Subject: New suction pool cleaner for private pools

Hello,

We sell filter pumps and skimmers to owners of private pools up to 9 m long, and we want our own suction pool cleaner to go with them. It should clean the floor and climb the walls while the filter pump runs. That suction is its only supply: with a pump of 0.37 kW, count on 4.5 m³/h at 0.35 bar at the cleaner.

It hangs on our 9.6 m hose, which has a push-on cuff for a 32 mm pipe end. It must not keep to one track or wind the hose up. The owner should be able to see from close by that the steering works. People will drag it out by the hose, so allow for a 100 N pull. It also needs somewhere to hold it by hand.

For storage and shipping, please stay within 750 mm long, 450 mm wide and 550 mm high, and within 2 kg dry. Dropped in the water, it should sink and settle on its foot. It has to take sand, leaves and grit up to 3 mm. The water is chlorinated, and the cleaner often lies in full sun.

If something blocks the inlet, the pump must not run starved: at 0.6 bar of suction it should still get 2 m³/h. Parts that wear must be replaceable by the owner without opening the body.

We plan 30,000 a year. The works cost, without hose, should be no more than €25. How and where it is made is up to you.

Regards,
Product manager, pool equipment

# The design

## What the pump gives us

The supply is 4.5 m³/h, or 1.25 l/s, at 0.35 bar: 35,000 Pa × 0.00125 m³/s = 44 W. Travel, hold-down and steering must all come from this one stream, which also carries the dirt. The other load cases are a 100 N pull on the hose, 0.6 bar with the inlet blocked, and a held or twisted hose.

## Moving without a motor

| Drive | At the brief's flow | Result |
|---|---|---|
| Turbine and driven wheels | 44 W is enough, but a loaded gearbox and axles run in grit all the time | More pieces and wear; works against €25 |
| One tube, opened and shut | Each beat also stops some 7 kg of water in the hose | Hose and pump take the shock |
| Two tubes, shut in turn | One is always open; only the cleaner's own column stops | Chosen |

Each tube is 374 mm long with a 22 mm bore. Less its ribs, that is 369 mm², so the water runs at 3.4 m/s. Stopping it gives 0.374 m × 369 mm² × 1,000 kg/m³ × 3.4 m/s = 0.47 N s, directed along the lean.

A long tube gives a strong jolt, so the lean is set by the room. The hose end lies 662 mm up the body. At 60° the cleaner would be about 600 mm high, and at 30° about 763 mm long. At 44° it is 490 high and 670 long.

The flapper is a hollow TPU wedge that rocks 22° on its rounded tip between two seats. A loose 3 mm pin keeps the tip in its groove, and the seats are its only stops. A baffle with an off-centre port helps it start.

## Holding on to floor and wall

A soft 400 mm disc turns freely round the foot. Six channels, 26 × 5 mm, lead the water under it to a 52 mm mouth. With three quarters of the flow on this path, the water rises at 0.94 l/s ÷ 2,124 mm² = 0.44 m/s and lifts sand. Most of the rest enters by side inlets, which keep the flapper fed if the disc seals.

Hold-down is estimated at 35 N. With friction of 0.5 that resists 17.5 N of sliding on a wall, against 2.6 N of weight in water. Foam high in the handle and a zinc ring in the foot set the cleaner upright.

## Steering that lets the hose unwind

With no steering, the hose's own set would choose the track. A swivel that is always driven would keep winding the hose. So the swivel is driven in steps and then left free.

- **Rotor.** A paddle wheel of 25 mm radius sits in the flow. A deflector over the upper tube makes both tubes turn it the same way, at an estimated 500 rpm.
- **Train.** Four stages of 11 to 48 teeth give 363 to 1, or 1.4 rpm.
- **Step.** A wheel with 14 of its 47 teeth drives a 49-tooth crown through an idler: 14/49 × 360° = 103° in 13 s, then 30 s free.

The rotor's estimated stall torque of 16 N mm would become 5.8 N m before losses, enough to break teeth. A slip hub therefore gives way at 0.7 N m, or at about 0.8 N m if the hose is twisted ahead. On the last wheel's 19.2 mm pitch radius the higher value is 42 N. The swivel gets 0.6 N m. Less 0.08 for friction, (0.6 − 0.08) × sin 44° = 0.36 N m turns the cleaner about the upright. The pad asks about 12 N × 0.5 × 40 mm = 0.24 N m.

The gears sit outside the turbine case, in a clear ball. Grooves under the spigot's flange let clean pool water into the ball, and it flows on into the case, which keeps grit out.

## Taking the hose pull

The 100 N runs from the spigot's flange through a bearing ring, the collar and its thread to the ball. The ball's lip hooks behind a manifold flange along two 52 mm sides with 1.2 mm of overlap: 100 ÷ 125 mm² = 0.8 MPa. Each tube's bond in the manifold carries 50 N on 25π × 16 = 1,257 mm², or 0.04 MPa.

## When the inlet blocks

A spring-loaded disc on the manifold, downstream of the flapper, admits water. The spring gives 1.14 N/mm × 11 mm = 12.5 N on a 20 mm seat of 314 mm², so it opens at 0.40 bar. Two turns of the keeper each way set about 0.3 to 0.5 bar.

## Materials and processes at 30,000 a year

| Pieces | Material | Process and what it asks |
|---|---|---|
| Disc, foot pad, flapper | TPU | Injection moulded; the pad's lip strips off its core |
| Shells, head, valve block | ASA, for sun | Injection moulded; slides for head and valve block |
| Manifold, baffle, turbine case | ABS | Injection moulded; bypass thread tapped afterwards |
| Drive tubes | PVC | Extruded with ribs, sawn; one constant section |
| Ball halves, window | PC, clear | Injection moulded in polished steel |
| Rotor, gears, slip hub, bridge, spigot, bypass disc and keeper | Acetal | Injection moulded, gated off running faces |
| Swivel rings and window bush; collar | HDPE; PP | Injection moulded |
| Cross shaft, flapper pin | Stainless 316 | Drawn stock, sawn; squares milled on the shaft |
| Bypass spring | Stainless spring wire | Coiled |
| Ballast | Zinc | Die-cast, powder coated |
| Float, seam gaskets | Foam | Moulded; die-cut |
| Pin plugs | EPDM rubber | Compression moulded |

The €25 aim decides several things. Bearings are plain plastic wetted by the pool. One mould makes both ball halves, one makes all three compound gears, and one extrusion makes both tubes. O-rings, cord, the gears' lay pin and 16 screws are bought.

## Building it, and getting back in

1. Pin the flapper in the valve block, bond the block into the head, plug the pin's two holes and snap in the baffle.
2. Bond on the tubes and manifold.
3. Stack the turbine and gears from one side and set them on the manifold.
4. Fit the coupling gear, close the ball round it all, then add rings, spigot and collar.
5. Fit the bypass, lay the core and float between the shells and drive nine screws.
6. Add disc and ballast, and snap on the foot pad.

For service, the pad, disc, ballast and baffle come off below. The flapper's 2.2 mm slot then pulls off its 3 mm pin and out through the mouth. Between closed cheeks the pin itself could never be changed, so each cheek has a 5 mm hole with a rubber plug, which the shells leave bare. With both plugs prised out, a new pin pushes the old one through. The plugs are squeezed by 0.2 mm, and at 0.6 bar suction pulls each onto its seat with 0.06 N/mm² × 19.6 mm² = 1.2 N. There is no cable; the only hose connection is the spigot, tapered from 32 to 31.2 mm.

## Check against the brief

| Target | Verdict |
|---|---|
| 750 × 450 × 550 mm | Met: 670 × 400 × 490 |
| 2 kg dry | Not shown yet: 1.8 kg is an estimate; the pieces' masses must be summed and a sample weighed |
| 9 m pool, 9.6 m hose, 32 mm cuff | Cuff size met: taper of 32 to 31.2 mm; its grip at 100 N and the reach in the pool to be tested |
| Works on 4.5 m³/h at 0.35 bar | To be tested |
| Cleans floor, climbs walls | To be tested |
| Varied track, hose not wound up | To be tested |
| Steering visible | Met: clear ball and window |
| 100 N pull | To be tested; the joints worked out above are lightly stressed by a straight pull, but a slanting one also bends them and has to be worked out |
| Hand hold | Met: handle loop, with an opening of about 120 × 45 mm |
| Sinks and settles on its foot | To be tested; 2.6 N in water |
| Grit of 3 mm, leaves | To be tested; about 4 mm clear round the paddles, but the running gaps at the hub and the flapper's sides are finer |
| 2 m³/h at 0.6 bar when blocked | To be tested; estimate 2.7 at the middle setting, the flow at the 0.5 bar setting still to be calculated |
| Wearing parts without opening the body | Met for disc, pad, flapper and its pin; missed for rotor and gears, which need the ball opened |
| Chlorine and sun | To be tested, acetal and TPU above all |
| €25 | Not costed; served by the shared moulds, sawn extrusion and plain bearings, but pieces, tooling and assembly must be priced before release |

The trade-offs, three of them still open:

- Open: the steering margin, 0.36 against 0.24 N m, is modest. It is gone at a pad friction of 0.75, so friction on pool linings must be measured.
- Open: seven steps make exactly two turns, so only the hose's free movement between steps varies the headings. If the track repeats, the crown's tooth count must change; with 50 teeth the steps would repeat only after 25.
- The deflector costs the upper tube some suction.
- The unsealed swivel takes about 4 % of the flow.
- Open: at its lowest setting the bypass opens below working suction, at 0.3 against 0.35 bar. The keeper needs an outward stop or a mark, which isn't in the model yet.

One point on wearing parts I do not accept as it stands. The model still has it: its rotor and gears are closed in the ball.

- The rotor and gears need the ball opened, though the shells stay shut. Before release the buyer must say whether an owner may be asked to do that; a no would alter the turbine's housing.

design.py (build123d, millimetres) builds the pieces and their assembly, and ends with product, the parts list, where each made piece names the folder of its shop programs. Its other words: bodies: what moves as one, the first standing still; joins: how the copies of a body hold; joints: a tree, each at 0 in the pose drawn; holds_by: the pair that keeps a setting, or hand, or load; stops: copies that meet at the end of a range; couples: gears, screws, belts and cables; followers: pushed along until they touch; springs: their two ends; order: each copy with the way it comes from, and how far; show: about six seconds of the product at work; comes_out: pulls right out; pushed: stays until it is moved on; yearly: how many are made in a year; spec: the ratings, loads, sizes and flows of such a product; lead: screwed in along its way. Part 1 of 3:

FILE: design.py
"""Suction pool cleaner: flapper valve, twin drive tubes, geared steering ball and finned disc."""
import math
from functools import cache

from build123d import *


# The body's frame: u runs up the body to the hose, v toward the handle, w to the far side.
LEAN = 44
BODY_ORIGIN = (18, 0, 19)
UP = Vector(-math.cos(math.radians(LEAN)), 0, math.sin(math.radians(LEAN)))
ACROSS = Vector(0, 1, 0)
BODY = Plane(origin=BODY_ORIGIN, x_dir=UP, z_dir=ACROSS)
WALL = 2.5
DRAFT = 0.75
PLAY = 0.2
ROOT_R, SLANT_ROOT_R, RIB_ROOT_R = 1.2, 0.8, 0.6  # inside corners: where walls meet square, where they meet on a slant and would make a lump, and at a rib's foot
BORE_PLAY, SEAT_PLAY, PRESS = 0.15, 0.1, 0.08  # on the diameter, in bores that run, that stand and that are pressed

# Disc and foot pad
DISC_R, DISC_T, DISC_TURN = 200, 3, -1.5
FINS, FIN_H, FIN_T, FIN_TIP_R, FIN_ROOT_R = 36, 32, 3, 1.7, 144
NOTCH_R, NOTCH_ROUND, POINT_R, POINT_W, RISE_R, RISE = 150, 1.5, 183, 6, 153, 3
HUB_R, HUB_Z, CONE_R = 61, 14, 82
DISC_HOLE_D, HOLE_GROUPS = 5, 6
DISC_HOLES = [(94, -15), (94, 0), (94, 15), (116, -15), (116, 0), (116, 15), (138, 0)]  # radius, angle
TREAD_H, TREAD_W, TREAD_FROM, TREAD_TO, TREAD_ROUND = 5, 3, 83, 147, 8  # a rib underneath, round each group of holes
CHANNEL_W, SPUR_R, KEEL_R, KEELS = 26, 58, 164, 5  # the channels between the treads, and the ribs under hub and rim
PAD_R, PAD_MOUTH_R, PAD_SOLE_Z, PAD_LUGS, PAD_LUG_W, PAD_LINER_T = 52, 26, 6.5, 6, 5, 2
BALLAST_D, BALLAST_BORE, BALLAST_H, BALLAST_GROOVE, CAST_DRAFT = 89.6, 56.6, 8.6, 5, 2

# Head
FLANGE_R, FLANGE_Z, FLANGE_T = 54, 17.2, 3
SKIRT_R, SKIRT_IN_R, SKIRT_Z, BEAD_R, BEAD_H = 47.5, 45.2, 8.9, 49.2, 2.6
HEAD_W = 24  # half width
HEAD_CORNER = (42, 39.5)  # u, v where the upper seat meets the back
BACK_ANGLE, BACK_ROUND = 65, 12
MOUTH_W, MOUTH_ANGLE = 22, 66  # half width inside, and the way in
INLET = [(-14, 21.5), (-13.5, 31), (-6, 37.5), (20.5, 37.5), (22, 21.5)]  # x, z of the side inlets
CHEEK_TIP, CHEEK_BASE, CHEEK_RIBS, CHEEK_PITCH, CHEEK_RIB, CHEEK_H = 117, 57, 10, 5.3, 2.4, 3
CATCH, CATCH_SIZE = (25, 19), 3
CRADLE_W, CRADLE_X, CRADLE_Z, MOUTH_FRONT = 21.25, -1.5, 20.4, -38.4  # the valve block's place between the cheeks
PIVOT_U, SEAT_ANGLE, PIVOT_R, PIVOT_PLAY = 118, 23, 4, 0.1
PORT_U, PORT_V, PORT_SIZE, PORT_MIDDLE, PORT_LAND = 54, 19.7, (9.2, 10.2), 36, (25.5, 10.2)
FLAPPER_R, FLAPPER_ANGLE, FLAPPER_W, FLAPPER_WALL = 67, 12, 20.9, 3
HINGE_D, HINGE_L, HINGE_PLAY, LUG_W, LUG_L = 3, 43.5, 0.4, 19.5, 5  # the flapper's pin and its lugs
PIN_BOSS_D, PIN_BOSS_TOP, PIN_HOLE_D = 10, 27.5, 5  # the pin's way out through each cheek
PIN_PLUG_L, PIN_PLUG_HEAD, PIN_SQUEEZE = 5.3, (12, 1.5), 0.2  # its plug: stem, head across and high, and squeeze on the diameter
CLIP_THROAT, CLIP_LEAD, CLIP_LIP_R = 2.2, 15, 0.5  # the slot in the flapper's tip that snaps over the pin, its lead-in each side, and its lips
BAFFLE_U, BAFFLE_W, BAFFLE_LEDGE, BARB = 38, 21, 1.6, 1.3
CURTAIN_V, CURTAIN_T, GUSSET_U, GUSSET_V, GUSSET_W, GUSSET_T = -11, 2, 54, (24, 33.8), 8, 2.2
BAFFLE_PORT_D, BAFFLE_PORT_V = 34, 2.5  # off centre, which helps the flapper to start

# Drive tubes
TUBE_D, TUBE_WALL, TUBE_V, TUBE_FROM, TUBE_TO = 25, 1.5, 20.5, 128, 502
TUBE_RIBS, TUBE_RIB_H, TUBE_RIB_W = 8, 1.2, 1.2  # flow straighteners
SOCKET_R, SOCKET_DEPTH, GLUE_GAP = 15, 20, 0.05

# Manifold and bypass
MANIFOLD_FROM, MANIFOLD_TO, MANIFOLD_BORE_R, NOSE_R, NOSE_L = 486, 521, 12.8, 14.3, 2.5
SEAL_FLANGE_R, SEAL_FLANGE_T, SEAL_GROOVE, SEAL_CORD, STOP_FLANGE_R = 16.4, 2, 2.8, 2, 18.9
SEAL_GAP, LOCK_GAP = 1.6, 1.78  # the room for the O-ring that seals, and for the one that only locks the collar
BYPASS_U, BYPASS_THREAD, BYPASS_PITCH, BYPASS_WALL, BYPASS_TAPPED, BYPASS_GATE_V = 494, 30, 1.5, 2.2, 12, 12
SPRING_D, SPRING_WIRE, SPRING_COILS, SPRING_FREE, SPRING_FITTED, SPRING_BOSS_H = 14, 1, 3.5, 24.5, 13.5, 1
POPPET_D, POPPET_T, POPPET_LIFT, STEM_D, STEM_L, GUIDE_D = 22, 2, 5.5, 3, 13.5, 6.4
KEEPER_SEAT_D, KEEPER_LIP, KEEPER_BORE, KEEPER_SHANK, KEEPER_TURNS = 20, 2, 23, 9, 2  # it is set by so many turns each way
KEEPER_HEAD_D, KEEPER_HEAD_H, KEEPER_RIBS, KEEPER_RELIEF, KEEPER_RELIEF_D = 32, 5.5, 12, 3, 27.8
PLUG_D, PLUG_L, PLUG_R = 2.5, 5, 14.2

# Ball and swivel
BALL_U, BALL_A, BALL_R = 557, 47, 56.5
BALL_FOOT, BALL_FOOT_TOP, BALL_LIP, BALL_LIP_V, BALL_FOOT_WALL = 511.5, 520, 2.5, 26, 2.3
GATE_TAB = 3  # how far the tab that it is gated on stands out of the foot, past the manifold's flange
GASKET_W, GASKET_T, GASKET_RECESS = 3, 1.5, 1
BALL_SCREW_V, BALL_RIB_T, THRUST_RIB_R = 49.5, 1.4, 20
WELL_RIM_R = 0.4  # blunts the feather edge where the screw's well runs out of the ball
BALL_RIBS = [(45, 32.05), (110, 44)]  # angle from the hose and inner radius; the long ones hold the turbine case on the manifold
NECK_D, NECK_TOP, NECK_FLANGE_D = 44, 618.5, 53
THREAD_LEAD, THREAD_H, THREAD_W, THREAD_START, THREAD_PLAY = 8, 1, 1.7, 3.5, 0.35  # two starts, as on a jar
COLLAR_FROM, COLLAR_D, COLLAR_RIBS, COLLAR_RIB_H, COLLAR_RIB_W, COLLAR_TURN = 605, 51, 8, 1.5, 2.4, 25
RING_D, RING_T, SPIGOT_FLANGE_T, END_PLAY, COLLAR_RING_U = 41, 1.5, 2.5, 0.4, 606.3
FLUSH_GROOVES, FLUSH_W, FLUSH_DEPTH = 8, 3, 0.6
SPIGOT_TO, SPIGOT_D, SPIGOT_TIP_D = 662, 32, 31.2  # a slow taper for the push-on cuff of a 32 mm (1 1/4 in) pool hose
SPIGOT_FROM, SPIGOT_END_D, SPIGOT_BORE, SPIGOT_WALL, SPIGOT_CONE = 585.5, 24.4, 21, 2.8, (606, 612)
SPLINES, SPLINE_W, SPLINE_R, SPLINE_FROM, SPLINE_LEAD = 12, 2.6, 13.7, 591, 2

# Turbine case
ROTOR_U, CASE_R, CASE_WALL, CASE_V = 553, 32, 2, 36
CASE_ROOT_R = 1  # its inside corners; the outside ones are a wall larger
FAR_W, NEAR_W, FLARE_ANGLE = 15, 21, 35  # the depths of its halves, and the flare of its open foot
OUTLET_TOP, OUTLET_V, CASE_SCREW, WINDOW_D, WINDOW_T = 587.5, 15.5, (10, 35), 34, 1.7
OUTLET_BOSS_D, OUTLET_BOSS_TOP = 28.5, 590  # the coupling gear runs on it
DEFLECTOR_V = 9  # the deflector's edge; it shields the side that would turn the spigot the way that undoes the collar
ROTOR_R, ROTOR_W, PADDLES, PADDLE_W, PADDLE_T, ROTOR_WEB_R = 25, 8, 8, 7, 2, 12
BUSH_D, BUSH_FLAT, SLEEVE_D, SLEEVE_L, JOURNAL_L = 9, 3.9, 7.4, 3, 7  # the rotor's bearings

# Steering gears
MODULE, PINION_TEETH, WHEEL_TEETH, SHIFT, BACKLASH = 0.8, 11, 48, 0.35, 0.25  # backlash of a pair, in modules
GEAR_BASE, GEAR_STEP, WHEEL_T, THRUST_H, GEAR_HUB_D = 16.7, 5, 3, 0.4, 9
GATE_PAD_D, GATE_PAD_R = 2.4, 7.5  # where a compound gear is gated, clear of its thrust face
BRIDGE_W, BRIDGE_EDGE, POST_ANGLES = 39.7, 5, (-30, 90)
BRIDGE_HOLE_D, BRIDGE_SLOT = 3.4, 0.6  # the screws' holes, and how much longer than wide the dowel's seat is
SHAFT_D, SHAFT_SQUARE, SQUARE_L, SHAFT_CHAMFER, PIN_L, PIN_FROM = 5, 4, 7.6, 0.8, 28, 13
SLIP_R, SLIP_GAP, SLIP_DEPTH, SLIP_RAMP, SLIP_LAND, SLIP_NOTCHES, SLIP_WEB = 15, 0.6, 0.7, 35, 0.8, 12, 1.8  # the slip clutch in the output wheel
OVERRUN_RAMP = 10  # the notches' other flank, which the noses climb if the hose is twisted ahead of the train
SLIP_ARMS, SLIP_ARM_T, SLIP_ARM_ANGLE, SLIP_ARM_END = 3, 3.4, 75, 10
STEER_MODULE, INTERVAL_TEETH, IDLER_TEETH, CROWN_TEETH = 1, 47, 14, 49
RUN, LEAD_ADDENDA, SPRUNG_TEETH, SLIT_W = range(-7, 7), (-0.4, 0.3), 7, 2  # the interval wheel's teeth, and how low the first two are
IDLER_ADDENDUM, STEER_DEDENDUM = 1.2, 1.4
INTERVAL_FACE, INTERVAL_T, INTERVAL_RIM_R, SPOKES, SPOKE_W, SPOKE_T = 23.4, 4, 19.2, 3, 4, 3
IDLER_FACE, IDLER_T, STUD_D = 22.8, 7, 6
CROWN_INNER_R, CROWN_FACE, CROWN_T, CROWN_TOOTH, CROWN_ROOT, CROWN_HUB_TO = 24, 3, 2, 1.1, 1.6, 600

# Thread-forming pan screws: shank, head across, head high, pilot, clearance hole
BIG_SCREW, SMALL_SCREW = (3.5, 6.6, 2.9, 2.75, 4.2), (2.9, 5.5, 2.4, 2.3, 3.2)
SCREW_L, SHELL_SCREW_L, SCREW_FLANGE = 9.5, 13, (8, 0.8)
BALL_PILOT_D = 2.45  # wider in polycarbonate, which would crack
BOSS_D, WELL_D, WELL_WALL, PILOT_H, EAR_D, EAR_T, POST_D = 7, 7.4, 1.7, 1.5, 6.6, 3, 6
DOWEL_D, DOWEL_H = 4.8, 1.2  # the ends of the bosses and posts in the ball locate what is screwed to them
# u, v and depth of the cored pilot; the screws go in from the far side
SHELL_SCREWS = [(481, 73, 24), (303, 85, 9.5), (467, 0, 23.5), (385, 0, 14.5), (197, 1, 22), (90, -48, 24.5), (167, -92, 20), (252, -86, 20), (326, -54, 14.5)]
SHELL_DATUM, SHELL_SLOT = SHELL_SCREWS[-1][:2], 0.8  # the one boss with a round seat
RIB_T, TUBE_SADDLES, HEAD_SADDLE, MANIFOLD_SADDLE = 1.4, (245, 340, 430), 143.5, 491
FLOAT_FROM, FLOAT_TO, FLOAT_V, FLOAT_GAP = 350, 513, 54, 0.3
MOUTH_ARC = [(530, -50), (516.5, 0), (533, 54)]  # the shells' edge round the ball
NOTCH_GAP, NOTCH_BEVEL = 0.2, 2.5

# Spine, at each u: lower edge, lower crease, upper crease, upper edge, half width, height of the lower and the upper wall
SPINE_ROWS = [
    (34, -30, -22, 24, 33, 27, 20, 20), (48, -43, -35, 30, 41, 27, 20, 19), (63, -59, -49, 32, 46, 27, 20, 16),
    (76, -71, -57, 33, 48, 27, 19, 13), (93, -67, -54, 34, 49, 27, 18, 12), (117, -60, -45, 35, 49, 27, 16, 12),
    (141, -51, -35, 35, 48, 27, 13, 13), (165, -38, -23, 35, 44, 26, 11, 18), (199, -19, -9, 36, 44, 24, 11, 19),
    (237, -3, 6, 36, 43, 23, 11, 19), (285, 3, 13, 35, 42, 23, 11, 19), (333, 3, 13, 35, 42, 23, 11, 19),
    (380, 0, 11, 35, 43, 23, 11, 19), (418, -5, 7, 34, 44, 24, 11, 19), (446, -13, 1, 33, 44, 25, 11, 19),
    (465, -26, -6, 31, 45, 26, 12, 18), (481, -37, -13, 30, 49, 27, 12, 17), (493, -47, -20, 30, 51, 28, 12, 16),
    (506, -46, -24, 30, 51, 28, 13, 16), (525, -46, -25, 30, 52, 28, 13, 16), (543, -47, -26, 30, 53, 28, 13, 16)]
SPINE = [(u, v0, u, v1, half, c0 - v0, e0, v1 - c1, e1) for u, v0, c0, c1, v1, half, e0, e1 in SPINE_ROWS]
# Round each window: u, v of its edge; u, v of the outline; half width; shoulder and wall height at the window, and at the outline
HANDLE = [
    (370, 30, 366, 13, 12, 6, 7, 6, 7), (397, 30, 413, 13, 12, 6, 7, 6, 7), (417, 33, 455, 20, 14, 8, 8, 8, 8),
    (432, 41, 494, 27, 18, 13, 9, 13, 8), (437, 48, 509, 45, 21, 15, 10, 20, 8), (436, 53, 508, 55, 24, 17, 10, 25, 8),
    (435, 58, 510, 65, 26, 19, 11, 32, 8), (433, 63, 526, 72, 28, 21, 11, 49, 7), (431, 67, 538, 80, 29, 23, 11, 60, 7),
    (429, 70, 525, 89, 28, 23, 11, 51, 7), (424, 75, 494, 96, 25, 19, 10, 28, 8), (414, 81, 457, 102, 18, 11, 9, 15, 9),
    (401, 86, 419, 107, 13, 7, 8, 8, 8), (379, 90, 381, 108, 11, 6, 7, 6, 7), (353, 88, 345, 106, 11, 6, 7, 6, 7),
    (332, 83, 314, 101, 11, 6, 7, 7, 7), (322, 78, 296, 98, 12, 7, 7, 10, 7), (317, 72, 288, 94, 12, 7, 7, 14, 6),
    (314, 68, 293, 83, 12, 7, 7, 9, 7), (313, 62, 291, 70, 12, 7, 7, 8, 7), (318, 54, 282, 55, 12, 8, 7, 10, 7),
    (327, 47, 270, 44, 13, 9, 8, 12, 8), (338, 37, 262, 29, 14, 9, 8, 12, 8), (351, 31, 314, 17, 13, 7, 7, 7, 7)]
LOOP = [
    (329, -40, 351, -53, 17, 4, 12, 4, 12), (303, -52, 315, -73, 17, 4, 12, 4, 12), (280, -60, 292, -86, 17, 4, 12, 4, 12),
    (269, -64, 280, -92, 17, 4, 12, 4, 12), (258, -67, 267, -99, 23, 8, 15, 9, 13), (238, -70, 238, -111, 23, 9, 15, 12, 13),
    (216, -69, 203, -118, 23, 9, 15, 13, 13), (201, -66, 171, -118, 23, 9, 15, 14, 13), (192, -63, 153, -106, 23, 9, 15, 14, 13),
    (187, -59, 153, -84, 22, 9, 14, 10, 13), (183, -55, 149, -71, 21, 7, 13, 7, 12), (181, -50, 132, -59, 23, 8, 13, 10, 12),
    (181, -44, 106, -56, 25, 9, 13, 14, 12), (184, -36, 113, -18, 24, 9, 13, 9, 12), (195, -26, 160, 10, 22, 7, 12, 7, 12),
    (221, -16, 208, 21, 17, 4, 12, 4, 12), (258, -3, 254, 27, 17, 4, 12, 4, 12), (300, 0, 299, 28, 17, 4, 12, 4, 12),
    (329, -1, 351, 26, 17, 4, 12, 4, 12), (345, -4, 436, 22, 17, 4, 12, 4, 12), (353, -8, 480, 2, 17, 4, 12, 4, 12),
    (359, -12, 478, -28, 17, 4, 12, 4, 12), (359, -17, 449, -20, 17, 4, 12, 4, 12), (355, -22, 425, -23, 17, 4, 12, 4, 12),
    (347, -30, 393, -34, 17, 4, 12, 4, 12)]
SKIN_DRAFT, CREASE, LOOP_BLEND, BELOW = 3, 4, 5, 3  # the lofts begin a little below the parting

# Sizes that follow from those above
SWING = SEAT_ANGLE - FLAPPER_ANGLE
PADDLE_MIDDLE = ROTOR_W - PADDLE_W / 2
LAY = MODULE * (PINION_TEETH + WHEEL_TEETH) / 2
IDLER_X = STEER_MODULE * (INTERVAL_TEETH + IDLER_TEETH) / 2
CROWN_U = ROTOR_U + IDLER_X + STEER_MODULE * IDLER_TEETH / 2
CROWN_BACK = CROWN_U + CROWN_ROOT + CROWN_T
SPOKE_ANGLE = (RUN[0] + SPRUNG_TEETH - 0.5) * 360 / INTERVAL_TEETH + math.degrees(SPOKE_W / 2 / INTERVAL_RIM_R)  # the first spoke, at the tongue's root
STUD_TOP = IDLER_FACE + IDLER_T + 0.3
OUTPUT_W = GEAR_BASE + 3 * GEAR_STEP
SLIP_W = OUTPUT_W + SLIP_WEB + PLAY
SLIP_H = BRIDGE_W - 2 * PLAY - SLIP_W
GEAR_L = 2 * GEAR_STEP - PLAY
SHAFT_FROM, SHAFT_TO = -INTERVAL_FACE - SQUARE_L, BRIDGE_W + EAR_T
SHAFT_L = SHAFT_TO - SHAFT_FROM
SHAFT_SHOULDERS = (SQUARE_L, SLIP_W - SHAFT_FROM)
THROAT_U = MANIFOLD_TO + NOSE_L + PLAY
THROAT_X = THROAT_U - ROTOR_U
FLANGE_U = NECK_TOP + RING_T + PLAY / 2
COLLAR_ROOF = NECK_TOP + 2 * RING_T + SPIGOT_FLANGE_T + END_PLAY
SEAL_U = MANIFOLD_TO - SEAL_FLANGE_T - SEAL_GROOVE / 2
SEAL_BORE_R = SOCKET_R + SEAL_GAP
POPPET_W = SOCKET_R + SPRING_FITTED
SEAT_W = POPPET_W + POPPET_T
BYPASS_TOP = SEAT_W + KEEPER_SHANK - KEEPER_TURNS * BYPASS_PITCH
SPRING_PILOT_D = SPRING_D - 2 * (SPRING_WIRE + PLAY)
MOUTH_WAY = Vector(math.cos(math.radians(MOUTH_ANGLE)), 0, -math.sin(math.radians(MOUTH_ANGLE)))
BACK = Plane(origin=BODY.from_local_coords(HEAD_CORNER), x_dir=(math.sin(math.radians(BACK_ANGLE)), 0, math.cos(math.radians(BACK_ANGLE))),
             z_dir=(-math.cos(math.radians(BACK_ANGLE)), 0, math.sin(math.radians(BACK_ANGLE))))
ON_Z = (Align.CENTER, Align.CENTER, Align.MIN)


# Sketches and features that several pieces share

def slope(length, angle=DRAFT):
    return length * math.tan(math.radians(angle))


def polar(radius, angle):
    return radius * math.cos(math.radians(angle)), radius * math.sin(math.radians(angle))


def outline(points, plane=Plane.XY):
    face = Face(Wire.make_polygon([Vector(*p) for p in points]))
    return plane * (face if face.normal_at().Z > 0 else -face)


def turned(points):
    """A half section of (radius, z), to be revolved about Z."""
    return outline(points, Plane.XZ)


def peg(diameter, z0, z1, at=(0, 0), draft=DRAFT):
    """A round boss or hole of that diameter at z0, which widens by the draft toward z1."""
    return Plane(origin=(*at, z0), z_dir=(0, 0, z1 - z0)) * Solid.make_cone(diameter / 2, diameter / 2 + slope(abs(z1 - z0), draft), abs(z1 - z0))


def along_u(diameter, u0, u1, v):
    return Solid.make_cylinder(diameter / 2, u1 - u0, Plane(origin=(u0, v, 0), z_dir=(1, 0, 0)))


def twin(radius, u):
    """The oblong round both tubes, across the body at u."""
    with BuildSketch(Plane.YZ.offset(u)) as sketch:
        SlotCenterToCenter(2 * TUBE_V, 2 * radius)
    return sketch.sketch


def wedge(radius, angle, length, tip=PIVOT_U):
    """A V that opens down the body, with a round tip about u = tip."""
    x, y = polar(radius, 90 - angle)
    far = slope(length, angle) + radius / math.cos(math.radians(angle))
    with BuildSketch() as sketch:
        with BuildLine():
            Polyline((tip + x, y), (tip - length, far), (tip - length, -far), (tip + x, -y))
            ThreePointArc((tip + x, -y), (tip + radius, 0), (tip + x, y))
        make_face()
    return sketch.sketch


def round_back(half, inset, along):
    """The head's section square to its back: flat sides and an elliptic back."""
    with BuildSketch(BACK.offset(along)) as sketch:
        with BuildLine():
            Polyline((-BACK_ROUND, half), (-120, half), (-120, -half), (-BACK_ROUND, -half))
            EllipticalCenterArc((-BACK_ROUND, 0), BACK_ROUND - inset, half, start_angle=-90, arc_size=180)
        make_face()
    return sketch.sketch


def spur(module, teeth, shift=0.0, kept=None, z=0.0, addendum=1.0, dedendum=1.25, lead=()):
    """Involute teeth of 20 degrees, the first on +x; kept: the teeth that a partly toothed wheel has; lead: the addenda of its first teeth."""
    pitch, pressure = module * teeth / 2, math.radians(20)
    base, root = pitch * math.cos(pressure), pitch - module * (dedendum - shift)
    involute = lambda r: math.tan(a := math.acos(min(base / r, 1))) - a
    thick = module * (math.pi / 2 + 2 * shift * math.tan(pressure)) - BACKLASH * module / 2
    half = lambda r: math.degrees(thick / (2 * pitch) + involute(pitch) - involute(r))
    low, kept, edges = max(base, root), list(kept or range(teeth)), []
    for k, following, high in zip(kept, [*kept[1:], kept[0] + teeth], [*lead, *[addendum] * teeth]):
        here, there, tip = 360 * k / teeth, 360 * following / teeth, pitch + module * (high + shift)
        for side in (-1, 1):
            edges.append(Edge.make_three_point_arc(*(polar(r, here + side * half(r)) for r in (low, (low + tip) / 2, tip))))
            if root < low:
                edges.append(Edge.make_line(*(polar(r, here + side * half(low)) for r in (root, low))))
        edges.append(Edge.make_line(polar(tip, here - half(tip)), polar(tip, here + half(tip))))
        edges.append(Edge.make_three_point_arc(*(polar(root, a) for a in (here + half(low), (here + there) / 2, there - half(low)))))
    face = Face(Wire(edges))
    return Pos(0, 0, z) * (face if face.normal_at().Z > 0 else -face)


def ridge(root, crest, z, start, arc):
    """A ridge of the collar's right-hand thread; it begins at z, at the angle start."""
    pitch_r, back = NECK_D / 2 + (THREAD_H + THREAD_PLAY) / 2, root + math.copysign(0.4, root - crest)
    half = lambda r: THREAD_W / 2 + (pitch_r - r) * math.copysign(0.5, crest - root)
    section = turned([(back, z - half(back)), (crest + 0.04, z - half(crest)), (crest - 0.04, z + half(crest)), (back, z + half(back))])
    helix = Edge.make_helix(THREAD_LEAD, THREAD_LEAD * arc / 360, pitch_r, center=(0, 0, z))
    return Rot(0, 0, start) * Solid.sweep(section, helix, is_frenet=True)


def square(play):
    """The square on each end of the cross shaft, or with play the bore that keys a wheel to it."""
    with BuildSketch() as sketch:
        Circle((SHAFT_D + play) / 2)
        Rectangle(SHAFT_SQUARE + play, SHAFT_SQUARE + play, mode=Mode.INTERSECT)
    return sketch.sketch


def dowel(at, z, way=1):
    """The end of a boss whose face lies at z."""
    return peg(DOWEL_D, z, z + way * DOWEL_H, at, -3)


def dowel_seat(at):
    """The seat for a dowel in a face at z = 0, and the screw's hole above it."""
    return peg(DOWEL_D + SEAT_PLAY, 0, DOWEL_H + 0.1, at, -1) + Pos(*at) * Solid.make_cylinder(SMALL_SCREW[4] / 2, EAR_T)


def bush_key(play):
    """The flatted neck of the window's bush, or with play its hole."""
    with BuildSketch() as sketch:
        Circle((BUSH_D + play) / 2)
        with Locations((BUSH_FLAT + play / 2, 0)):
            Rectangle(BUSH_D, BUSH_D, align=(Align.MIN, Align.CENTER), mode=Mode.SUBTRACT)
    return sketch.sketch


# The skin of the body: a spine and two loops, each lofted through its rows

def half_section(row, crease, ways=None):
    """The corners of one row's section, from one rail over the top to the other. With ways, its edges stand square to the rails and its top is flat."""
    ua, va, ub, vb, half, shoulder_a, wall_a, shoulder_b, wall_b = row
    a, b = Vector(ua, va), Vector(ub, vb)
    inward = ways or ((b - a).normalized(), (a - b).normalized())
    sides = [[rail + way * slope(w, SKIN_DRAFT) + Vector(0, 0, w) for w in (-BELOW, 0.4 * wall, wall)] + [rail + way * shoulder + Vector(0, 0, half)]
             for rail, way, shoulder, wall in ((a, inward[0], shoulder_a, wall_a), (b, inward[1], shoulder_b, wall_b))]
    top = (sides[0][-1] + sides[1][-1]) / 2
    beside = lambda p, q, most: p + (q - p) * min(crease / (q - p).length, most)
    if ways:
        top += (ways[0] + ways[1]) * (b - a).length / 8
        sides = [[*s, s[3] + way * crease] for s, way in zip(sides, ways)]
    elif crease:
        sides = [[*s[:3], beside(s[3], s[2], 1 / 3), s[3], beside(s[3], top, 1 / 2)] for s in sides]
    else:
        top += Vector(0, 0, half / 25)
    return [*sides[0], top, *sides[1][::-1]]


def faired(corners, closed, steps):
    """Points of the cubic spline that has these corners as its control polygon."""
    p = [corners[-1], *corners, *corners[:2]] if closed else [corners[0] * 2 - corners[1], *corners, corners[-1] * 2 - corners[-2]]
    points = [(a * (1 - t) ** 3 + b * (3 * t**3 - 6 * t * t + 4) + c * (1 + 3 * t + 3 * t * t - 3 * t**3) + d * t**3) / 6
              for a, b, c, d in zip(p, p[1:], p[2:], p[3:]) for t in (k / steps for k in range(steps))]
    return points if closed else [*points, corners[-1]]


def sections(rows, closed, crease, wall):
    """Sections of the surface through the rows, or a wall's thickness under it."""
    def off_rail(k, i):
        before, after = rows[k - 1], rows[(k + 1) % len(rows)]
        return Vector(before[i + 1] - after[i + 1], after[i] - before[i]).normalized()

    across = [faired(half_section(row, crease, (off_rail(k, 0), -off_rail(k, 2)) if closed and crease else None), False, 2) for k, row in enumerate(rows)]
    lines = [faired(line, closed, 3 if closed else 2) for line in zip(*across)]
    m, n = len(lines), len(lines[0])

    def normal(j, i):
        ahead = lines[j][(i + 1) % n] - lines[j][i - 1] if closed else lines[j][min(i + 1, n - 1)] - lines[j][max(i - 1, 0)]
        return ahead.cross(lines[min(j + 1, m - 1)][i] - lines[max(j - 1, 0)][i]).normalized()

    inward = -math.copysign(wall, normal(m // 2, n // 2).Z)
    return [[lines[j][i] + normal(j, i) * inward for j in range(m)] for i in range(n)]


def arch(points):
    return Wire([Edge.make_spline(points, parameters=list(range(len(points)))), Edge.make_line(points[-1], points[0])])


def loop_body(rows, crease, wall=0.0):
    """Half a loop round a window."""
    arches = [arch(points) for points in sections(rows, True, crease, wall)]
    return Solid.make_loft([*arches, arches[0]]).split(Plane.XY)


def spine_body(wall=0.0):
    """Half the spine. Its room runs past both ends."""
    rows = sections(SPINE, False, CREASE, wall)
    for k, past in ((0, -wall), (-1, wall)):
        rows[k] = [Vector(SPINE[k][0] + past, p.Y, p.Z) for p in rows[k]]
    return Solid.make_loft([arch(points) for points in rows]).split(Plane.XY)


@cache
def skin(wall=0.0):
    """The far half of the body, or with a wall the room in it. Both loops are blended into the spine."""
    with BuildPart() as part:
        add(spine_body(wall))
        add(loop_body(LOOP, CREASE, wall))
        add(loop_body(HANDLE, 0, wall))
        if not wall:
            roots = [e for e in part.edges() if (e @ 0.5).Z > 1 and (e @ 0).Z < 0.1 and (e @ 1).Z < 0.1 and abs((e @ 0).X - (e @ 1).X) > 50]
            fillet(roots, LOOP_BLEND)
    return part.part


def ball_notch():
    with BuildSketch() as sketch:
        with BuildLine():
            edge = ThreePointArc(*MOUTH_ARC)
            Polyline(edge @ 1, (BALL_U, MOUTH_ARC[2][1]), (BALL_U, MOUTH_ARC[0][1]), edge @ 0)
        make_face()
    return sketch.face()


def head_notch(more=0.0):
    return wedge(PIVOT_R + PIVOT_PLAY + WALL + 0.2 + NOTCH_GAP + more, SEAT_ANGLE, PIVOT_U).face()


@cache
def shell_ends():
    """What the ball and the head take out of the shells' ends."""
    with BuildPart() as part:
        with BuildSketch(Plane.XY.offset(-1)):
            add(ball_notch())
        extrude(amount=40, taper=-DRAFT)
        loft([Pos(0, 0, w) * head_notch(more) for w, more in ((-1, 0), (HEAD_W + 1, 0.4), (HEAD_W + 1 + 2 * NOTCH_BEVEL, 2 * NOTCH_BEVEL + 0.4))], ruled=True)
    return part.part


def tube_way():
    return along_u(TUBE_D + 0.8, TUBE_FROM + 30, MANIFOLD_FROM - 1, -TUBE_V)


@cache
def shell_ribs():
    """Saddles for head, tubes and manifold"""
    with BuildPart() as part:
        with BuildSketch(Plane.XY.offset(-1)):
            with Locations(*[(saddle, TUBE_V + 4) for saddle in TUBE_SADDLES]):
                Rectangle(RIB_T, TUBE_D + 14)
            with Locations((HEAD_SADDLE, 0)):
                Rectangle(RIB_T, 120)
            with Locations((MANIFOLD_SADDLE, TUBE_V + 15.5), (MANIFOLD_SADDLE, -TUBE_V - 15.5)):
                Rectangle(RIB_T, 33)
        extrude(amount=32, taper=-0.55)
        add(along_u(TUBE_D + PLAY, TUBE_SADDLES[0] - 5, TUBE_SADDLES[-1] + 5, TUBE_V), mode=Mode.SUBTRACT)
        for saddle in (HEAD_SADDLE, MANIFOLD_SADDLE):
            add([along_u(2 * SOCKET_R + PLAY, saddle - 5, saddle + 5, side * TUBE_V) for side in (1, -1)], mode=Mode.SUBTRACT)
        extrude(twin(SOCKET_R + PLAY / 2, MANIFOLD_SADDLE), amount=5, both=True, mode=Mode.SUBTRACT)
    return part.part


@cache
def shell_room(far):
    """The room in a shell, between its ribs and its bosses (near) or screw wells (far)."""
    with BuildPart() as part:
        add(skin(WALL))
        add(shell_ribs(), mode=Mode.SUBTRACT)
        add([peg(WELL_D + 2 * WELL_WALL if far else BOSS_D, -1, 40, (u, v)) for u, v, _ in SHELL_SCREWS], mode=Mode.SUBTRACT)
    return part.part


def shell_wells():
    """The far shell's screw wells and the hole for the bypass"""
    wells = [peg(WELL_D, PILOT_H + WALL, 40, (u, v)) for u, v, _ in SHELL_SCREWS]
    holes = [Pos(u, v, PILOT_H) * Solid.make_cylinder(BIG_SCREW[4] / 2, WALL) for u, v, _ in SHELL_SCREWS]
    return [*wells, *holes, peg(BYPASS_THREAD + 2 * BYPASS_WALL + 1.2, SOCKET_R, 40, (BYPASS_U, 0))]


def shell_pilots():
    """The near bosses stand past the parting and enter seats under the far wells."""
    return [Pos(u, v, -PILOT_H) * Solid.make_cylinder(BOSS_D / 2 - 0.05, PILOT_H) for u, v, _ in SHELL_SCREWS]


def shell_seats():
    """One seat is round. The others are slots that point at it, so that the shells may shrink unequally"""
    with BuildPart() as part:
        with BuildSketch():
            for u, v, _ in SHELL_SCREWS:
                with Locations((u, v)):
                    if (u, v) == SHELL_DATUM:
                        Circle((BOSS_D + PLAY) / 2)
                    else:
                        SlotCenterToCenter(SHELL_SLOT, BOSS_D + PLAY, rotation=math.degrees(math.atan2(v - SHELL_DATUM[1], u - SHELL_DATUM[0])))
        extrude(amount=PILOT_H)
    return part.solids()


def shell_pilot_holes():
    return [peg(BIG_SCREW[3], -PILOT_H, depth, (u, v), -0.5) for u, v, depth in SHELL_SCREWS]


# Pieces

@cache
def make_far_shell():
    with BuildPart() as part:
        add(skin())
        add(shell_room(True), mode=Mode.SUBTRACT)
        add([shell_ends(), tube_way()], mode=Mode.SUBTRACT)
        add([*shell_wells(), *shell_seats()], mode=Mode.SUBTRACT)
    return part.part


@cache
def make_near_shell():
    with BuildPart() as part:
        add(skin())
        add(shell_room(False), mode=Mode.SUBTRACT)
        add([shell_ends(), tube_way()], mode=Mode.SUBTRACT)
        add(shell_pilots())
        add(shell_pilot_holes(), mode=Mode.SUBTRACT)
        mirror(about=Plane.XY, mode=Mode.REPLACE)
    return part.part


@cache
def make_float():
    """Closed-cell foam that fills the horn and half the handle"""
    u, v, _ = SHELL_SCREWS[0]
    with BuildPart() as part:
        add(loop_body(HANDLE, 0, WALL + FLOAT_GAP))
        extrude(outline([(FLOAT_FROM, FLOAT_V + 20), (FLOAT_FROM + 60, FLOAT_V), (FLOAT_TO - 6, FLOAT_V), (FLOAT_TO, FLOAT_V + 20), (FLOAT_TO, 125), (FLOAT_FROM, 125)]), amount=40, taper=2, mode=Mode.INTERSECT)
        add(peg(WELL_D + 2 * WELL_WALL + FLOAT_GAP, 0, 40, (u, v), 1), mode=Mode.SUBTRACT)
        mirror(about=Plane.XY)
    return part.part


@cache
def make_ballast():
    """A coated zinc ring, cased by the skirt and the foot pad. The pad presses it home, and it keeps the baffle's front edge up"""
    outer, inner, lean = BALLAST_D / 2, BALLAST_BORE / 2, slope(BALLAST_H, CAST_DRAFT)
    middle, half = (outer + inner) / 2, BALLAST_GROOVE / 2
    floor = half - slope(BALLAST_GROOVE, 2 * CAST_DRAFT)
    with BuildPart() as part:
        with BuildSketch(Plane.XZ) as section:
            Polygon((inner, 0), (middle - half, 0), (middle - floor, BALLAST_GROOVE), (middle + floor, BALLAST_GROOVE), (middle + half, 0), (outer, 0),
                    (outer - lean, BALLAST_H), (inner + lean, BALLAST_H), align=None)
            fillet(section.vertices().sort_by(Axis.Y)[4:], 1)
        revolve(axis=Axis.Z)
    return part.part


def port(side, wall=0.0):
    """The passage from a seat to its tube"""
    with BuildPart() as part:
        with BuildSketch(Plane.YZ.offset(PORT_U)), Locations((side * PORT_V, 0)):
            Ellipse(PORT_SIZE[0] + wall, PORT_SIZE[1] + wall)
        with BuildSketch(Plane.YZ.offset(TUBE_FROM - bool(wall))), Locations((side * TUBE_V, 0)):
            Circle(TUBE_D / 2 - TUBE_WALL + wall)
        loft(ruled=True)
    return part.part


def port_land(side):
    """Blunts the edge where a port runs out of its seat"""
    x, y = polar(1, SEAT_ANGLE)
    seat = Plane(origin=(PIVOT_U, 0, 0), x_dir=(x, -side * y, 0), z_dir=(y, side * x, 0))
    with BuildPart() as part:
        with BuildSketch(seat.offset(PIVOT_R)), Locations((-PORT_MIDDLE, 0)):
            Ellipse(*PORT_LAND)
            Rectangle(PORT_LAND[0], 2 * PORT_LAND[1], align=(Align.MIN, Align.CENTER), mode=Mode.INTERSECT)
        extrude(amount=WALL)
    return part.part


def socket(u0, u1, side):
    """The bore that a tube is bonded in, from its floor at u0."""
    r = TUBE_D / 2 + GLUE_GAP
    return Solid.make_cone(r, r + slope(abs(u1 - u0), 0.55), abs(u1 - u0), Plane(origin=(u0, side * TUBE_V, 0), z_dir=(u1 - u0, 0, 0)))


def chest():
    """The wedge round both seats, in the body's frame."""
    return extrude(wedge(PIVOT_R + PIVOT_PLAY + WALL + 0.2, SEAT_ANGLE, PIVOT_U + 30), amount=HEAD_W + 2, both=True, taper=DRAFT, mode=Mode.PRIVATE)


def cradle(half, floor=CRADLE_Z):
    """The room between the head's cheeks, open upward"""
    size = 2 * PIVOT_U
    with BuildPart() as part:
        with BuildSketch(Plane.XY.offset(CRADLE_Z + size)), Locations((CRADLE_X + slope(size, 0.55), 0)):
            Rectangle(size, 2 * (half + slope(size, 0.55)), align=(Align.MAX, Align.CENTER))
        extrude(amount=floor - CRADLE_Z - size, taper=0.55)
        fillet(part.faces().sort_by(Axis.X)[-1].edges().sort_by(Axis.Z)[1:-1], ROOT_R)
    return part.part


@cache
def mouth():
    """The way in through the flange, and the room under the head's back"""
    with BuildPart() as part:
        extrude(BODY * wedge(PIVOT_R + PIVOT_PLAY, SEAT_ANGLE, PIVOT_U + 90), amount=HEAD_W, both=True)
        loft([round_back(MOUTH_W - slope(along + 60, 0.6), WALL, along) for along in (-140, 80)], ruled=True, mode=Mode.INTERSECT)
        add(Pos(-ROOT_R - PLAY, 0, 0) * cradle(2 * HEAD_W, -PIVOT_U), mode=Mode.SUBTRACT)
        with Locations((MOUTH_FRONT, 0, CRADLE_Z)):
            Box(-MOUTH_FRONT, 2 * CRADLE_W, CRADLE_Z, align=(Align.MIN, Align.CENTER, Align.MAX))
    return part.part


def flapper_room():
    """The room between the seats; it leaves a lug for the flapper's pin on each side"""
    root, end = PIVOT_U - LUG_L, PIVOT_U + 2 * PIVOT_R
    with BuildPart() as part:
        extrude(wedge(PIVOT_R + PIVOT_PLAY, SEAT_ANGLE, PIVOT_U), amount=HEAD_W, both=True)
        for side in (1, -1):
            lug = [(root, side * (LUG_W + slope(end - root, 0.6))), (end, side * LUG_W), (end, side * 2 * HEAD_W), (root, side * 2 * HEAD_W)]
            extrude(outline(lug, Plane.XZ), amount=HEAD_W, both=True, mode=Mode.SUBTRACT)
    return part.part


@cache
def make_valve_block():
    """The flapper's two seats, each with a port to its tube's socket"""
    socket_end = TUBE_FROM + SOCKET_DEPTH
    with BuildPart() as part:
        add(chest().split(Plane.XY))
        add([port(side, WALL).split(Plane.XY) for side in (1, -1)])
        fillet(part.edges(Select.NEW).filter_by_position(Axis.Z, 1, HEAD_W), SLANT_ROOT_R)
        mirror(about=Plane.XY)
        for side in (1, -1):
            add(along_u(2 * SOCKET_R, TUBE_FROM - WALL, socket_end, side * TUBE_V))
            add(along_u(2 * SOCKET_R + 3, HEAD_SADDLE + 1.2, socket_end, side * TUBE_V))
        with BuildSketch(), Locations((PIVOT_U - 8, 0)):
            Rectangle(HEAD_SADDLE - PIVOT_U + 6, 2 * TUBE_V, align=(Align.MIN, Align.CENTER))
        extrude(amount=1, both=True)
        add(BODY.to_local_coords(cradle(CRADLE_W - GLUE_GAP)), mode=Mode.INTERSECT)
        add(flapper_room(), mode=Mode.SUBTRACT)
        with Locations((PIVOT_U, 0)):
            Cylinder((HINGE_D + SEAT_PLAY) / 2, 2 * HEAD_W, mode=Mode.SUBTRACT)
        for side in (1, -1):
            add([port(side), port_land(side), socket(TUBE_FROM, socket_end, side)], mode=Mode.SUBTRACT)
    return part.part


@cache
def make_head():
    """Foot flange, mouth and the two ribbed cheeks, which are the valve chamber's sides."""
    top = FLANGE_Z + FLANGE_T
    with BuildPart() as cheek:
        with BuildSketch(Plane.XY.offset(HEAD_W)):
            add(wedge(CHEEK_RIB + 1.5, SEAT_ANGLE - 1, CHEEK_TIP - CHEEK_BASE, CHEEK_TIP))
            with BuildSketch(mode=Mode.SUBTRACT):
                add(wedge(1.5, SEAT_ANGLE - 1, CHEEK_TIP - CHEEK_BASE, CHEEK_TIP))
                with Locations(*[(CHEEK_BASE + k * CHEEK_PITCH, 0) for k in range(CHEEK_RIBS)]):
                    Rectangle(CHEEK_RIB, 80, align=(Align.MIN, Align.CENTER), mode=Mode.SUBTRACT)
        extrude(amount=CHEEK_H)
        split(bisect_by=Plane(origin=(CHEEK_BASE, 0, HEAD_W + 1.2), z_dir=(-0.03, 0, 1)), keep=Keep.BOTTOM)
        add(peg(PIN_BOSS_D, PIN_BOSS_TOP, HEAD_W, (PIVOT_U, 0)))
        mirror(about=Plane.XY)
    with BuildPart() as flange:
        revolve(turned([(0, FLANGE_Z), (FLANGE_R, FLANGE_Z), (FLANGE_R, top - 1), (FLANGE_R - 1, top), (0, top)]), Axis.Z)
        with BuildSketch(Plane.XZ), Locations((0, FLANGE_Z + FLANGE_T / 2)):
            Rectangle(3 * FLANGE_R, FLANGE_T - 0.1)
        extrude(amount=FLANGE_R + 1, both=True, taper=0.55, mode=Mode.INTERSECT)
    with BuildPart() as part:
        add(BODY * chest())
        extrude(round_back(HEAD_W, 0, -80), amount=160, mode=Mode.INTERSECT)
        split(bisect_by=Plane.XY.offset(top - 1))
        add(flange.part)
        fillet([edge for edge in part.edges(Select.NEW) if (edge @ 0.5).X > MOUTH_FRONT], ROOT_R)
        # the skirt, whose bead holds the foot pad
        revolve(outline([(0, FLANGE_Z + 1), (SKIRT_R, FLANGE_Z + 1), (SKIRT_R, SKIRT_Z + BEAD_H), (BEAD_R, SKIRT_Z + BEAD_H - 0.2), (BEAD_R, SKIRT_Z + 1),
                         (BEAD_R - 1, SKIRT_Z), (0, SKIRT_Z)], Plane.YZ), Axis.Z)
        fillet(part.edges(Select.NEW), ROOT_R)
        add(peg(2 * SKIRT_IN_R, FLANGE_Z, SKIRT_Z, draft=2), mode=Mode.SUBTRACT)
        fillet(part.edges(Select.LAST).filter_by(GeomType.CIRCLE).sort_by(Axis.Z)[-1], ROOT_R)
        add(cradle(CRADLE_W), mode=Mode.SUBTRACT)
        add(mouth(), mode=Mode.SUBTRACT)
        # side inlets, holes for the baffle's catches, and the ribbed cheeks
        with BuildSketch(Plane.XZ) as inlet:
            Polygon(*INLET, align=None)
            fillet(inlet.vertices().sort_by(Axis.Y)[2:], 3.5)
        with BuildSketch(BODY), Locations(CATCH):
            Rectangle(CATCH_SIZE, CATCH_SIZE)
        extrude(amount=HEAD_W + 1, both=True, mode=Mode.SUBTRACT)
        add(BODY * cheek.part)
        # the flapper's pin comes out through either cheek
        add([BODY * peg(PIN_HOLE_D, side * PIN_BOSS_TOP, side * (HEAD_W - 3), (PIVOT_U, 0), -DRAFT) for side in (1, -1)], mode=Mode.SUBTRACT)
    return part.part


def flapper_sides(half):
    """A block that is 2 x half wide at the flapper's open end, and narrows by its draft toward the tip."""
    tip = half - slope(FLAPPER_R, 0.6)
    return extrude(outline([(-FLAPPER_R - 1, half), (-FLAPPER_R - 1, -half), (PIVOT_R + 1, -tip), (PIVOT_R + 1, tip)], Plane.XZ), amount=FLAPPER_R, both=True, mode=Mode.PRIVATE)


@cache
def flapper_hollow():
    """It ends a wall short of the pin's bore. That wall ties the clip's jaws together and keeps grit from the pin"""
    bore = (HINGE_D + HINGE_PLAY) / 2
    angle = FLAPPER_ANGLE - math.degrees((bore + PLAY + FLAPPER_WALL - PIVOT_R) / FLAPPER_R)
    middle = (2 * bore + PLAY + WALL) / (1 - math.sin(math.radians(angle)))
    with BuildPart() as part:
        extrude(wedge(middle - bore - WALL, angle, FLAPPER_R + 1 - middle, -middle), amount=FLAPPER_W, both=True)
        add(flapper_sides(FLAPPER_W - FLAPPER_WALL), mode=Mode.INTERSECT)
    return part.part


@cache
def make_flapper():
    """A hollow wedge that rocks on its tip between the seats; a loose pin keeps the tip in its groove.
    The tip is slotted: a worn flapper pulls off the pin and out through the mouth, and a new one snaps on"""
    throat = math.sqrt((HINGE_D + HINGE_PLAY) ** 2 - CLIP_THROAT**2) / 2
    half = lambda x: CLIP_THROAT / 2 + slope(x - throat, CLIP_LEAD)
    with BuildPart() as step:
        with Locations((-LUG_L - 2, 0)):
            Box(FLAPPER_R, FLAPPER_R, 2 * HEAD_W, align=(Align.MIN, Align.CENTER, Align.CENTER))
        add(flapper_sides(LUG_W + PLAY), mode=Mode.SUBTRACT)
    with BuildPart() as part:
        with BuildSketch():
            add(wedge(PIVOT_R, FLAPPER_ANGLE, FLAPPER_R + 1, 0))
            Circle(FLAPPER_R, mode=Mode.INTERSECT)
        extrude(amount=FLAPPER_W + 1, both=True)
        add(flapper_sides(FLAPPER_W), mode=Mode.INTERSECT)
        add([step.part, flapper_hollow()], mode=Mode.SUBTRACT)
        Cylinder((HINGE_D + HINGE_PLAY) / 2, 2 * HEAD_W, mode=Mode.SUBTRACT)
        extrude(outline([(0, half(0)), (0, -half(0)), (PIVOT_R, -half(PIVOT_R)), (PIVOT_R, half(PIVOT_R))]), amount=HEAD_W, both=True, mode=Mode.SUBTRACT)
        fillet(part.edges().filter_by(Axis.Z).sort_by(Axis.X)[-2:], CLIP_LIP_R)
    return part.part


@cache
def make_flapper_pin():
    """Shut in between the plugs in the head's cheeks"""
    with BuildPart() as part:
        Cylinder(HINGE_D / 2, HINGE_L)
    return part.part


@cache
def make_pin_plug():
    """Closes the pin's way out. Suction pulls its head on to the boss, and the head's rim stands out to be prised up"""
    across, high = PIN_PLUG_HEAD
    with BuildPart() as part:
        add(peg(PIN_HOLE_D + PIN_SQUEEZE, 0, -PIN_PLUG_L, draft=-DRAFT))
        chamfer(part.edges().sort_by(Axis.Z)[0], 0.5)
        Cylinder(across / 2, high, align=ON_Z)
    return part.part


@cache
def make_baffle():
    """The ported plate under the flapper. The flow presses its ledge on the valve block and its gussets on the head's roof.
    Its curtains throttle the side inlets, so that most of the water comes along the floor"""
    top, tilt = BAFFLE_U + WALL, BACK_ANGLE - LEAN
    seat = lambda u: slope(PIVOT_U - u, SEAT_ANGLE) + (PIVOT_R + PIVOT_PLAY) / math.cos(math.radians(SEAT_ANGLE))
    back = lambda u, inset: HEAD_CORNER[1] - slope(HEAD_CORNER[0] - u, tilt) - inset / math.cos(math.radians(tilt))
    front, shoulder, (u, v) = PLAY - seat(top) - BAFFLE_LEDGE, back(BAFFLE_U, BACK_ROUND), CATCH
    with BuildPart() as curtain:
        with BuildSketch(Plane.YZ.offset(BAFFLE_U)), Locations((CURTAIN_V, BAFFLE_W)):
            Rectangle(shoulder + 1.5 - CURTAIN_V, CURTAIN_T, align=(Align.MIN, Align.MAX))
        extrude(amount=-BAFFLE_U - 10, taper=0.55)
        split(bisect_by=Plane(origin=(BAFFLE_U, shoulder + 1.5, 0), z_dir=(*polar(1, tilt - 90), 0)))
        split(bisect_by=Plane(origin=BODY.to_local_coords(Vector(0, 0, FLANGE_Z + 1)), z_dir=(*polar(1, 90 - LEAN), 0)))
        reach = CATCH_SIZE / 2 - PLAY / 2
        extrude(outline([(u - reach, BAFFLE_W - 0.5), (u + reach, BAFFLE_W - 0.5), (u + reach, BAFFLE_W + BARB - 0.6), (u + 0.2, BAFFLE_W + BARB), (u - reach, BAFFLE_W + BARB)], Plane.XZ.offset(-v)), amount=reach, both=True)
    with BuildPart() as gusset:
        with BuildSketch(Plane.YZ.offset(top)), Locations((sum(GUSSET_V) / 2, GUSSET_W)):
            Rectangle(GUSSET_V[1] - GUSSET_V[0], GUSSET_T)
        extrude(amount=GUSSET_U - top, taper=0.6)
        roof = lambda u: (u, seat(u) - PLAY / 2)
        extrude(outline([(top, GUSSET_V[0]), (GUSSET_U, seat(GUSSET_U) - 1.5), roof(GUSSET_U), roof(top)]), amount=BAFFLE_W, mode=Mode.INTERSECT)
    with BuildPart() as part:
        with BuildSketch(Plane.YZ.offset(BAFFLE_U)):
            with Locations((shoulder, 0)):
                Rectangle(shoulder - front, 2 * BAFFLE_W, align=(Align.MAX, Align.CENTER))
                Ellipse(back(BAFFLE_U, WALL + PLAY) - shoulder, BAFFLE_W)
            with Locations((BAFFLE_PORT_V, 0)):
                Circle(BAFFLE_PORT_D / 2, mode=Mode.SUBTRACT)
        extrude(amount=WALL)
        add([curtain.part, gusset.part])
        mirror([curtain.part, gusset.part], about=Plane.XY)
    return part.part


def tube_section():
    with BuildSketch() as sketch:
        Circle(TUBE_D / 2)
        Circle(TUBE_D / 2 - TUBE_WALL, mode=Mode.SUBTRACT)
        with PolarLocations(TUBE_D / 2 - TUBE_WALL, TUBE_RIBS):
            Rectangle(2 * TUBE_RIB_H, TUBE_RIB_W)
    return sketch.sketch


@cache
def make_drive_tube():
    with BuildPart() as part:
        extrude(tube_section(), amount=TUBE_TO - TUBE_FROM)
    return part.part


@cache
def manifold_room():
    """The chamber over both tubes, and the well between them that the bypass opens into."""
    with BuildPart() as part:
        extrude(twin(MANIFOLD_BORE_R, MANIFOLD_TO + NOSE_L), amount=MANIFOLD_FROM + WALL - MANIFOLD_TO - NOSE_L, taper=0.6)
        for side in (1, -1):
            with BuildSketch(Plane.YZ.offset(MANIFOLD_FROM)), Locations((side * TUBE_V, 0)):
                Circle(SOCKET_R - 0.2)
            extrude(amount=TUBE_TO - MANIFOLD_FROM + 2, taper=0.6, mode=Mode.SUBTRACT)
    return part.part


def bypass_bore():
    """The cored hole that is tapped M30 x 1.5."""
    return peg(BYPASS_THREAD - BYPASS_PITCH + 0.1, BYPASS_TOP, SOCKET_R, (BYPASS_U, 0), -0.55)


def manifold_flange(radius, u0, u1):
    """A flange round the manifold, with draft on both faces."""
    root, lean = SOCKET_R - 0.2, 0.15
    return loft([twin(root, u0), twin(radius, u0 + lean), twin(radius, u1 - lean), twin(root, u1)], ruled=True, mode=Mode.PRIVATE)

@cache
def make_manifold():
    """Joins both tubes. The ball's foot is held between two flanges, the turbine case stands on its nose, and the bypass is on its far side"""
    at, groove = (BYPASS_U, 0), SEAL_GROOVE / 2
    with BuildPart() as boss:
        add(peg(BYPASS_THREAD + 2 * BYPASS_WALL, BYPASS_TOP, SOCKET_R - BYPASS_WALL - 1, at))
        split(bisect_by=Plane(origin=(MANIFOLD_FROM, 0, SOCKET_R - BYPASS_WALL), z_dir=(slope(1), 0, 1)))
    with BuildPart() as gate:
        with BuildSketch(Plane.XY.offset(SOCKET_R)):
            with Locations(at):
                Circle(BYPASS_THREAD / 2 - BYPASS_PITCH)
                Circle(SPRING_D / 2 + 0.5, mode=Mode.SUBTRACT)
                Rectangle(BYPASS_THREAD, 2, align=(Align.MIN, Align.CENTER), mode=Mode.SUBTRACT)
            with Locations((MANIFOLD_FROM + WALL + 0.5, 0)):
                Rectangle(BYPASS_THREAD, 2 * BYPASS_GATE_V, align=(Align.MIN, Align.CENTER), mode=Mode.INTERSECT)
        extrude(amount=-2.7)
    with BuildPart() as part:
        extrude(twin(SOCKET_R, MANIFOLD_FROM), amount=MANIFOLD_TO - MANIFOLD_FROM)
        extrude(twin(NOSE_R, MANIFOLD_TO), amount=NOSE_L)
        chamfer(part.faces().sort_by(Axis.X)[-1].edges(), 0.5)
        add([manifold_flange(STOP_FLANGE_R, BALL_FOOT - SEAL_FLANGE_T, BALL_FOOT), manifold_flange(SEAL_FLANGE_R, SEAL_U - groove - SEAL_FLANGE_T, SEAL_U - groove)])
        loft([twin(SOCKET_R - 0.2, SEAL_U + groove), twin(SEAL_FLANGE_R, SEAL_U + groove + 0.15), twin(SEAL_FLANGE_R, MANIFOLD_TO)], ruled=True)
        add(boss.part)
        add(manifold_room(), mode=Mode.SUBTRACT)
        for side in (1, -1):
            add([socket(TUBE_TO, MANIFOLD_FROM, side), along_u(TUBE_D - 2 * TUBE_WALL, TUBE_TO, TUBE_TO + 2, side * TUBE_V)], mode=Mode.SUBTRACT)
        # bypass: threaded bore, two openings in its floor, spring boss, and the stem's guide, which stops the lift
        add([bypass_bore(), gate.part], mode=Mode.SUBTRACT)
        with Locations((*at, BYPASS_TOP - BYPASS_TAPPED)):
            Cylinder(BYPASS_THREAD / 2, BYPASS_TAPPED, align=ON_Z, mode=Mode.SUBTRACT)
        with Locations((*at, SOCKET_R)):
            Cylinder(SPRING_PILOT_D / 2, SPRING_BOSS_H, align=ON_Z)
        guide_top = POPPET_W - SPRING_BOSS_H - POPPET_LIFT
        add(peg(GUIDE_D, guide_top, SOCKET_R, at))
        add([peg(STEM_D + PLAY, SOCKET_R - 3, guide_top, at, 0.55), peg(STEM_D + PLAY, guide_top - 1, guide_top, at, 35)], mode=Mode.SUBTRACT)
    return part.part


@cache
def make_ball_seal():
    """An O-ring, stretched round the manifold"""
    with BuildPart() as part:
        with BuildSketch(Plane.XZ), Locations((0, SOCKET_R + SEAL_CORD / 2)):
            Circle(SEAL_CORD / 2)
        sweep(path=twin(SOCKET_R + SEAL_CORD / 2, 0).face().outer_wire())
    return part.part


@cache
def make_bypass_spring():
    with BuildPart() as part:
        Cylinder(SPRING_D / 2, SPRING_FITTED, align=ON_Z)
        Cylinder(SPRING_D / 2 - SPRING_WIRE, SPRING_FITTED, align=ON_Z, mode=Mode.SUBTRACT)
    return part.part


@cache
def make_bypass_disc():
    """Suction lifts it off the keeper against the spring. Both stems stay in their guides at every setting"""
    pilot, r, low, high = SPRING_PILOT_D / 2, STEM_D / 2, -SPRING_BOSS_H - STEM_L, POPPET_T + KEEPER_SHANK + KEEPER_HEAD_H
    tip = r - slope(STEM_L, 0.55)
    with BuildPart() as part:
        revolve(turned([(0, low), (tip - 0.5, low), (tip, low + 0.8), (r, -SPRING_BOSS_H), (pilot - 0.3, -SPRING_BOSS_H), (pilot, 0), (POPPET_D / 2, 0),
                        (POPPET_D / 2, POPPET_T), (r, POPPET_T), (tip, high - 0.8), (tip - 0.5, high), (0, high)]), Axis.Z)
    return part.part


def keeper_relief():
    """The groove that the thread runs out in"""
    low, r = KEEPER_SHANK - KEEPER_RELIEF, BYPASS_THREAD / 2
    return Solid.revolve(turned([(KEEPER_RELIEF_D / 2, low), (r, low), (r + slope(KEEPER_RELIEF), KEEPER_SHANK), (KEEPER_RELIEF_D / 2, KEEPER_SHANK)]), 360, Axis.Z)


@cache
def make_bypass_keeper():
    """The bypass's seat, a cap on four turns of thread; screwing it in raises the opening pressure"""
    top, r, bore, head = KEEPER_SHANK + KEEPER_HEAD_H, BYPASS_THREAD / 2, KEEPER_BORE / 2, KEEPER_HEAD_D / 2
    with BuildPart() as part:
        revolve(turned([(KEEPER_SEAT_D / 2, 0), (r - 0.6, 0), (r - 0.06, 0.6), (r, KEEPER_SHANK - KEEPER_RELIEF), (r, KEEPER_SHANK), (head, KEEPER_SHANK), (head - 0.1, top),
                        (bore + 1.6, top), (bore + 1.5, KEEPER_SHANK + 2), (bore + 0.1, KEEPER_SHANK + 0.5), (bore, KEEPER_LIP), (KEEPER_SEAT_D / 2, KEEPER_LIP)]), Axis.Z)
        add(keeper_relief(), mode=Mode.SUBTRACT)
        with BuildSketch(Plane.XY.offset(KEEPER_SHANK)), PolarLocations(head, KEEPER_RIBS):
            Circle(1)
        extrude(amount=KEEPER_HEAD_H, taper=1)
        # the stem's guide on three ribs, with a coned mouth
        with BuildSketch(Plane.XY.offset(KEEPER_LIP)):
            Circle(GUIDE_D / 2)
            with PolarLocations(0, 3):
                Rectangle(bore + 2.1, 1.8, align=(Align.MIN, Align.CENTER))
        extrude(amount=top - KEEPER_LIP, taper=0.6)
        add([peg(STEM_D + PLAY, KEEPER_LIP, top, draft=0.55), peg(STEM_D + PLAY, KEEPER_LIP + 1, KEEPER_LIP, draft=35)], mode=Mode.SUBTRACT)
        # the slot for the plug
        with BuildSketch():
            SlotCenterPoint((0, PLUG_R + 1), (0, PLUG_R), PLUG_D - 0.1)
        extrude(amount=PLUG_L + PLAY, taper=0.6, mode=Mode.SUBTRACT)
    return part.part


@cache
def make_keeper_plug():
    """A length of rubber cord that bears on the thread, so that the setting does not shake loose"""
    with BuildPart() as part:
        Cylinder(PLUG_D / 2, PLUG_L, align=ON_Z)
    return part.part


def ball_core(inset):
    """Half the ball's spheroid, less inset all round; it is flat where the shells hide it."""
    with BuildPart() as part:
        with BuildSketch():
            Ellipse(BALL_A - inset, BALL_R - inset)
            split(bisect_by=Plane.ZX)
        revolve(axis=Axis.X, revolution_arc=180)
        split(bisect_by=Plane(origin=(BALL_FOOT_TOP - WALL + inset - BALL_U, 0, 0), z_dir=(1, 0, -slope(1))))
        fillet(part.faces().sort_by(Axis.X)[0].edges().sort_by(Axis.Z)[-1], ROOT_R + WALL - inset)
    return part.part


def oblong(radius, u0, u1, draft):
    """Half a neck round the manifold, in the ball's own coordinates, with draft on both ends."""
    with BuildPart() as part:
        extrude(twin(radius, u0 - BALL_U - 1), amount=u1 - u0 + 2)
        with BuildSketch(), Locations(((u0 + u1) / 2 - BALL_U, 0)):
            Rectangle(u1 - u0, 4 * BALL_R)
        extrude(amount=radius + 1, taper=draft, mode=Mode.INTERSECT)
    return part.part


def seam():
    """One side of the ball's seam, from the foot to the collar's ring."""
    foot, end = BALL_FOOT + BALL_LIP - BALL_U, COLLAR_RING_U + SEAL_CORD / 2 - BALL_U
    with BuildSketch() as sketch:
        for inset, mode in ((0, Mode.ADD), (GASKET_W, Mode.SUBTRACT)):
            Ellipse(BALL_A - inset, BALL_R - inset, mode=mode)
            Rectangle(BALL_R, 2 * (TUBE_V + SEAL_BORE_R + GASKET_W - inset), align=(Align.MAX, Align.CENTER), mode=mode)
            Rectangle(BALL_R, NECK_D - 2 * inset, align=(Align.MIN, Align.CENTER), mode=mode)
        with Locations((foot, 0)):
            Rectangle(end - foot, 2 * BALL_R, align=(Align.MIN, Align.MIN), mode=Mode.INTERSECT)
    return sketch.sketch
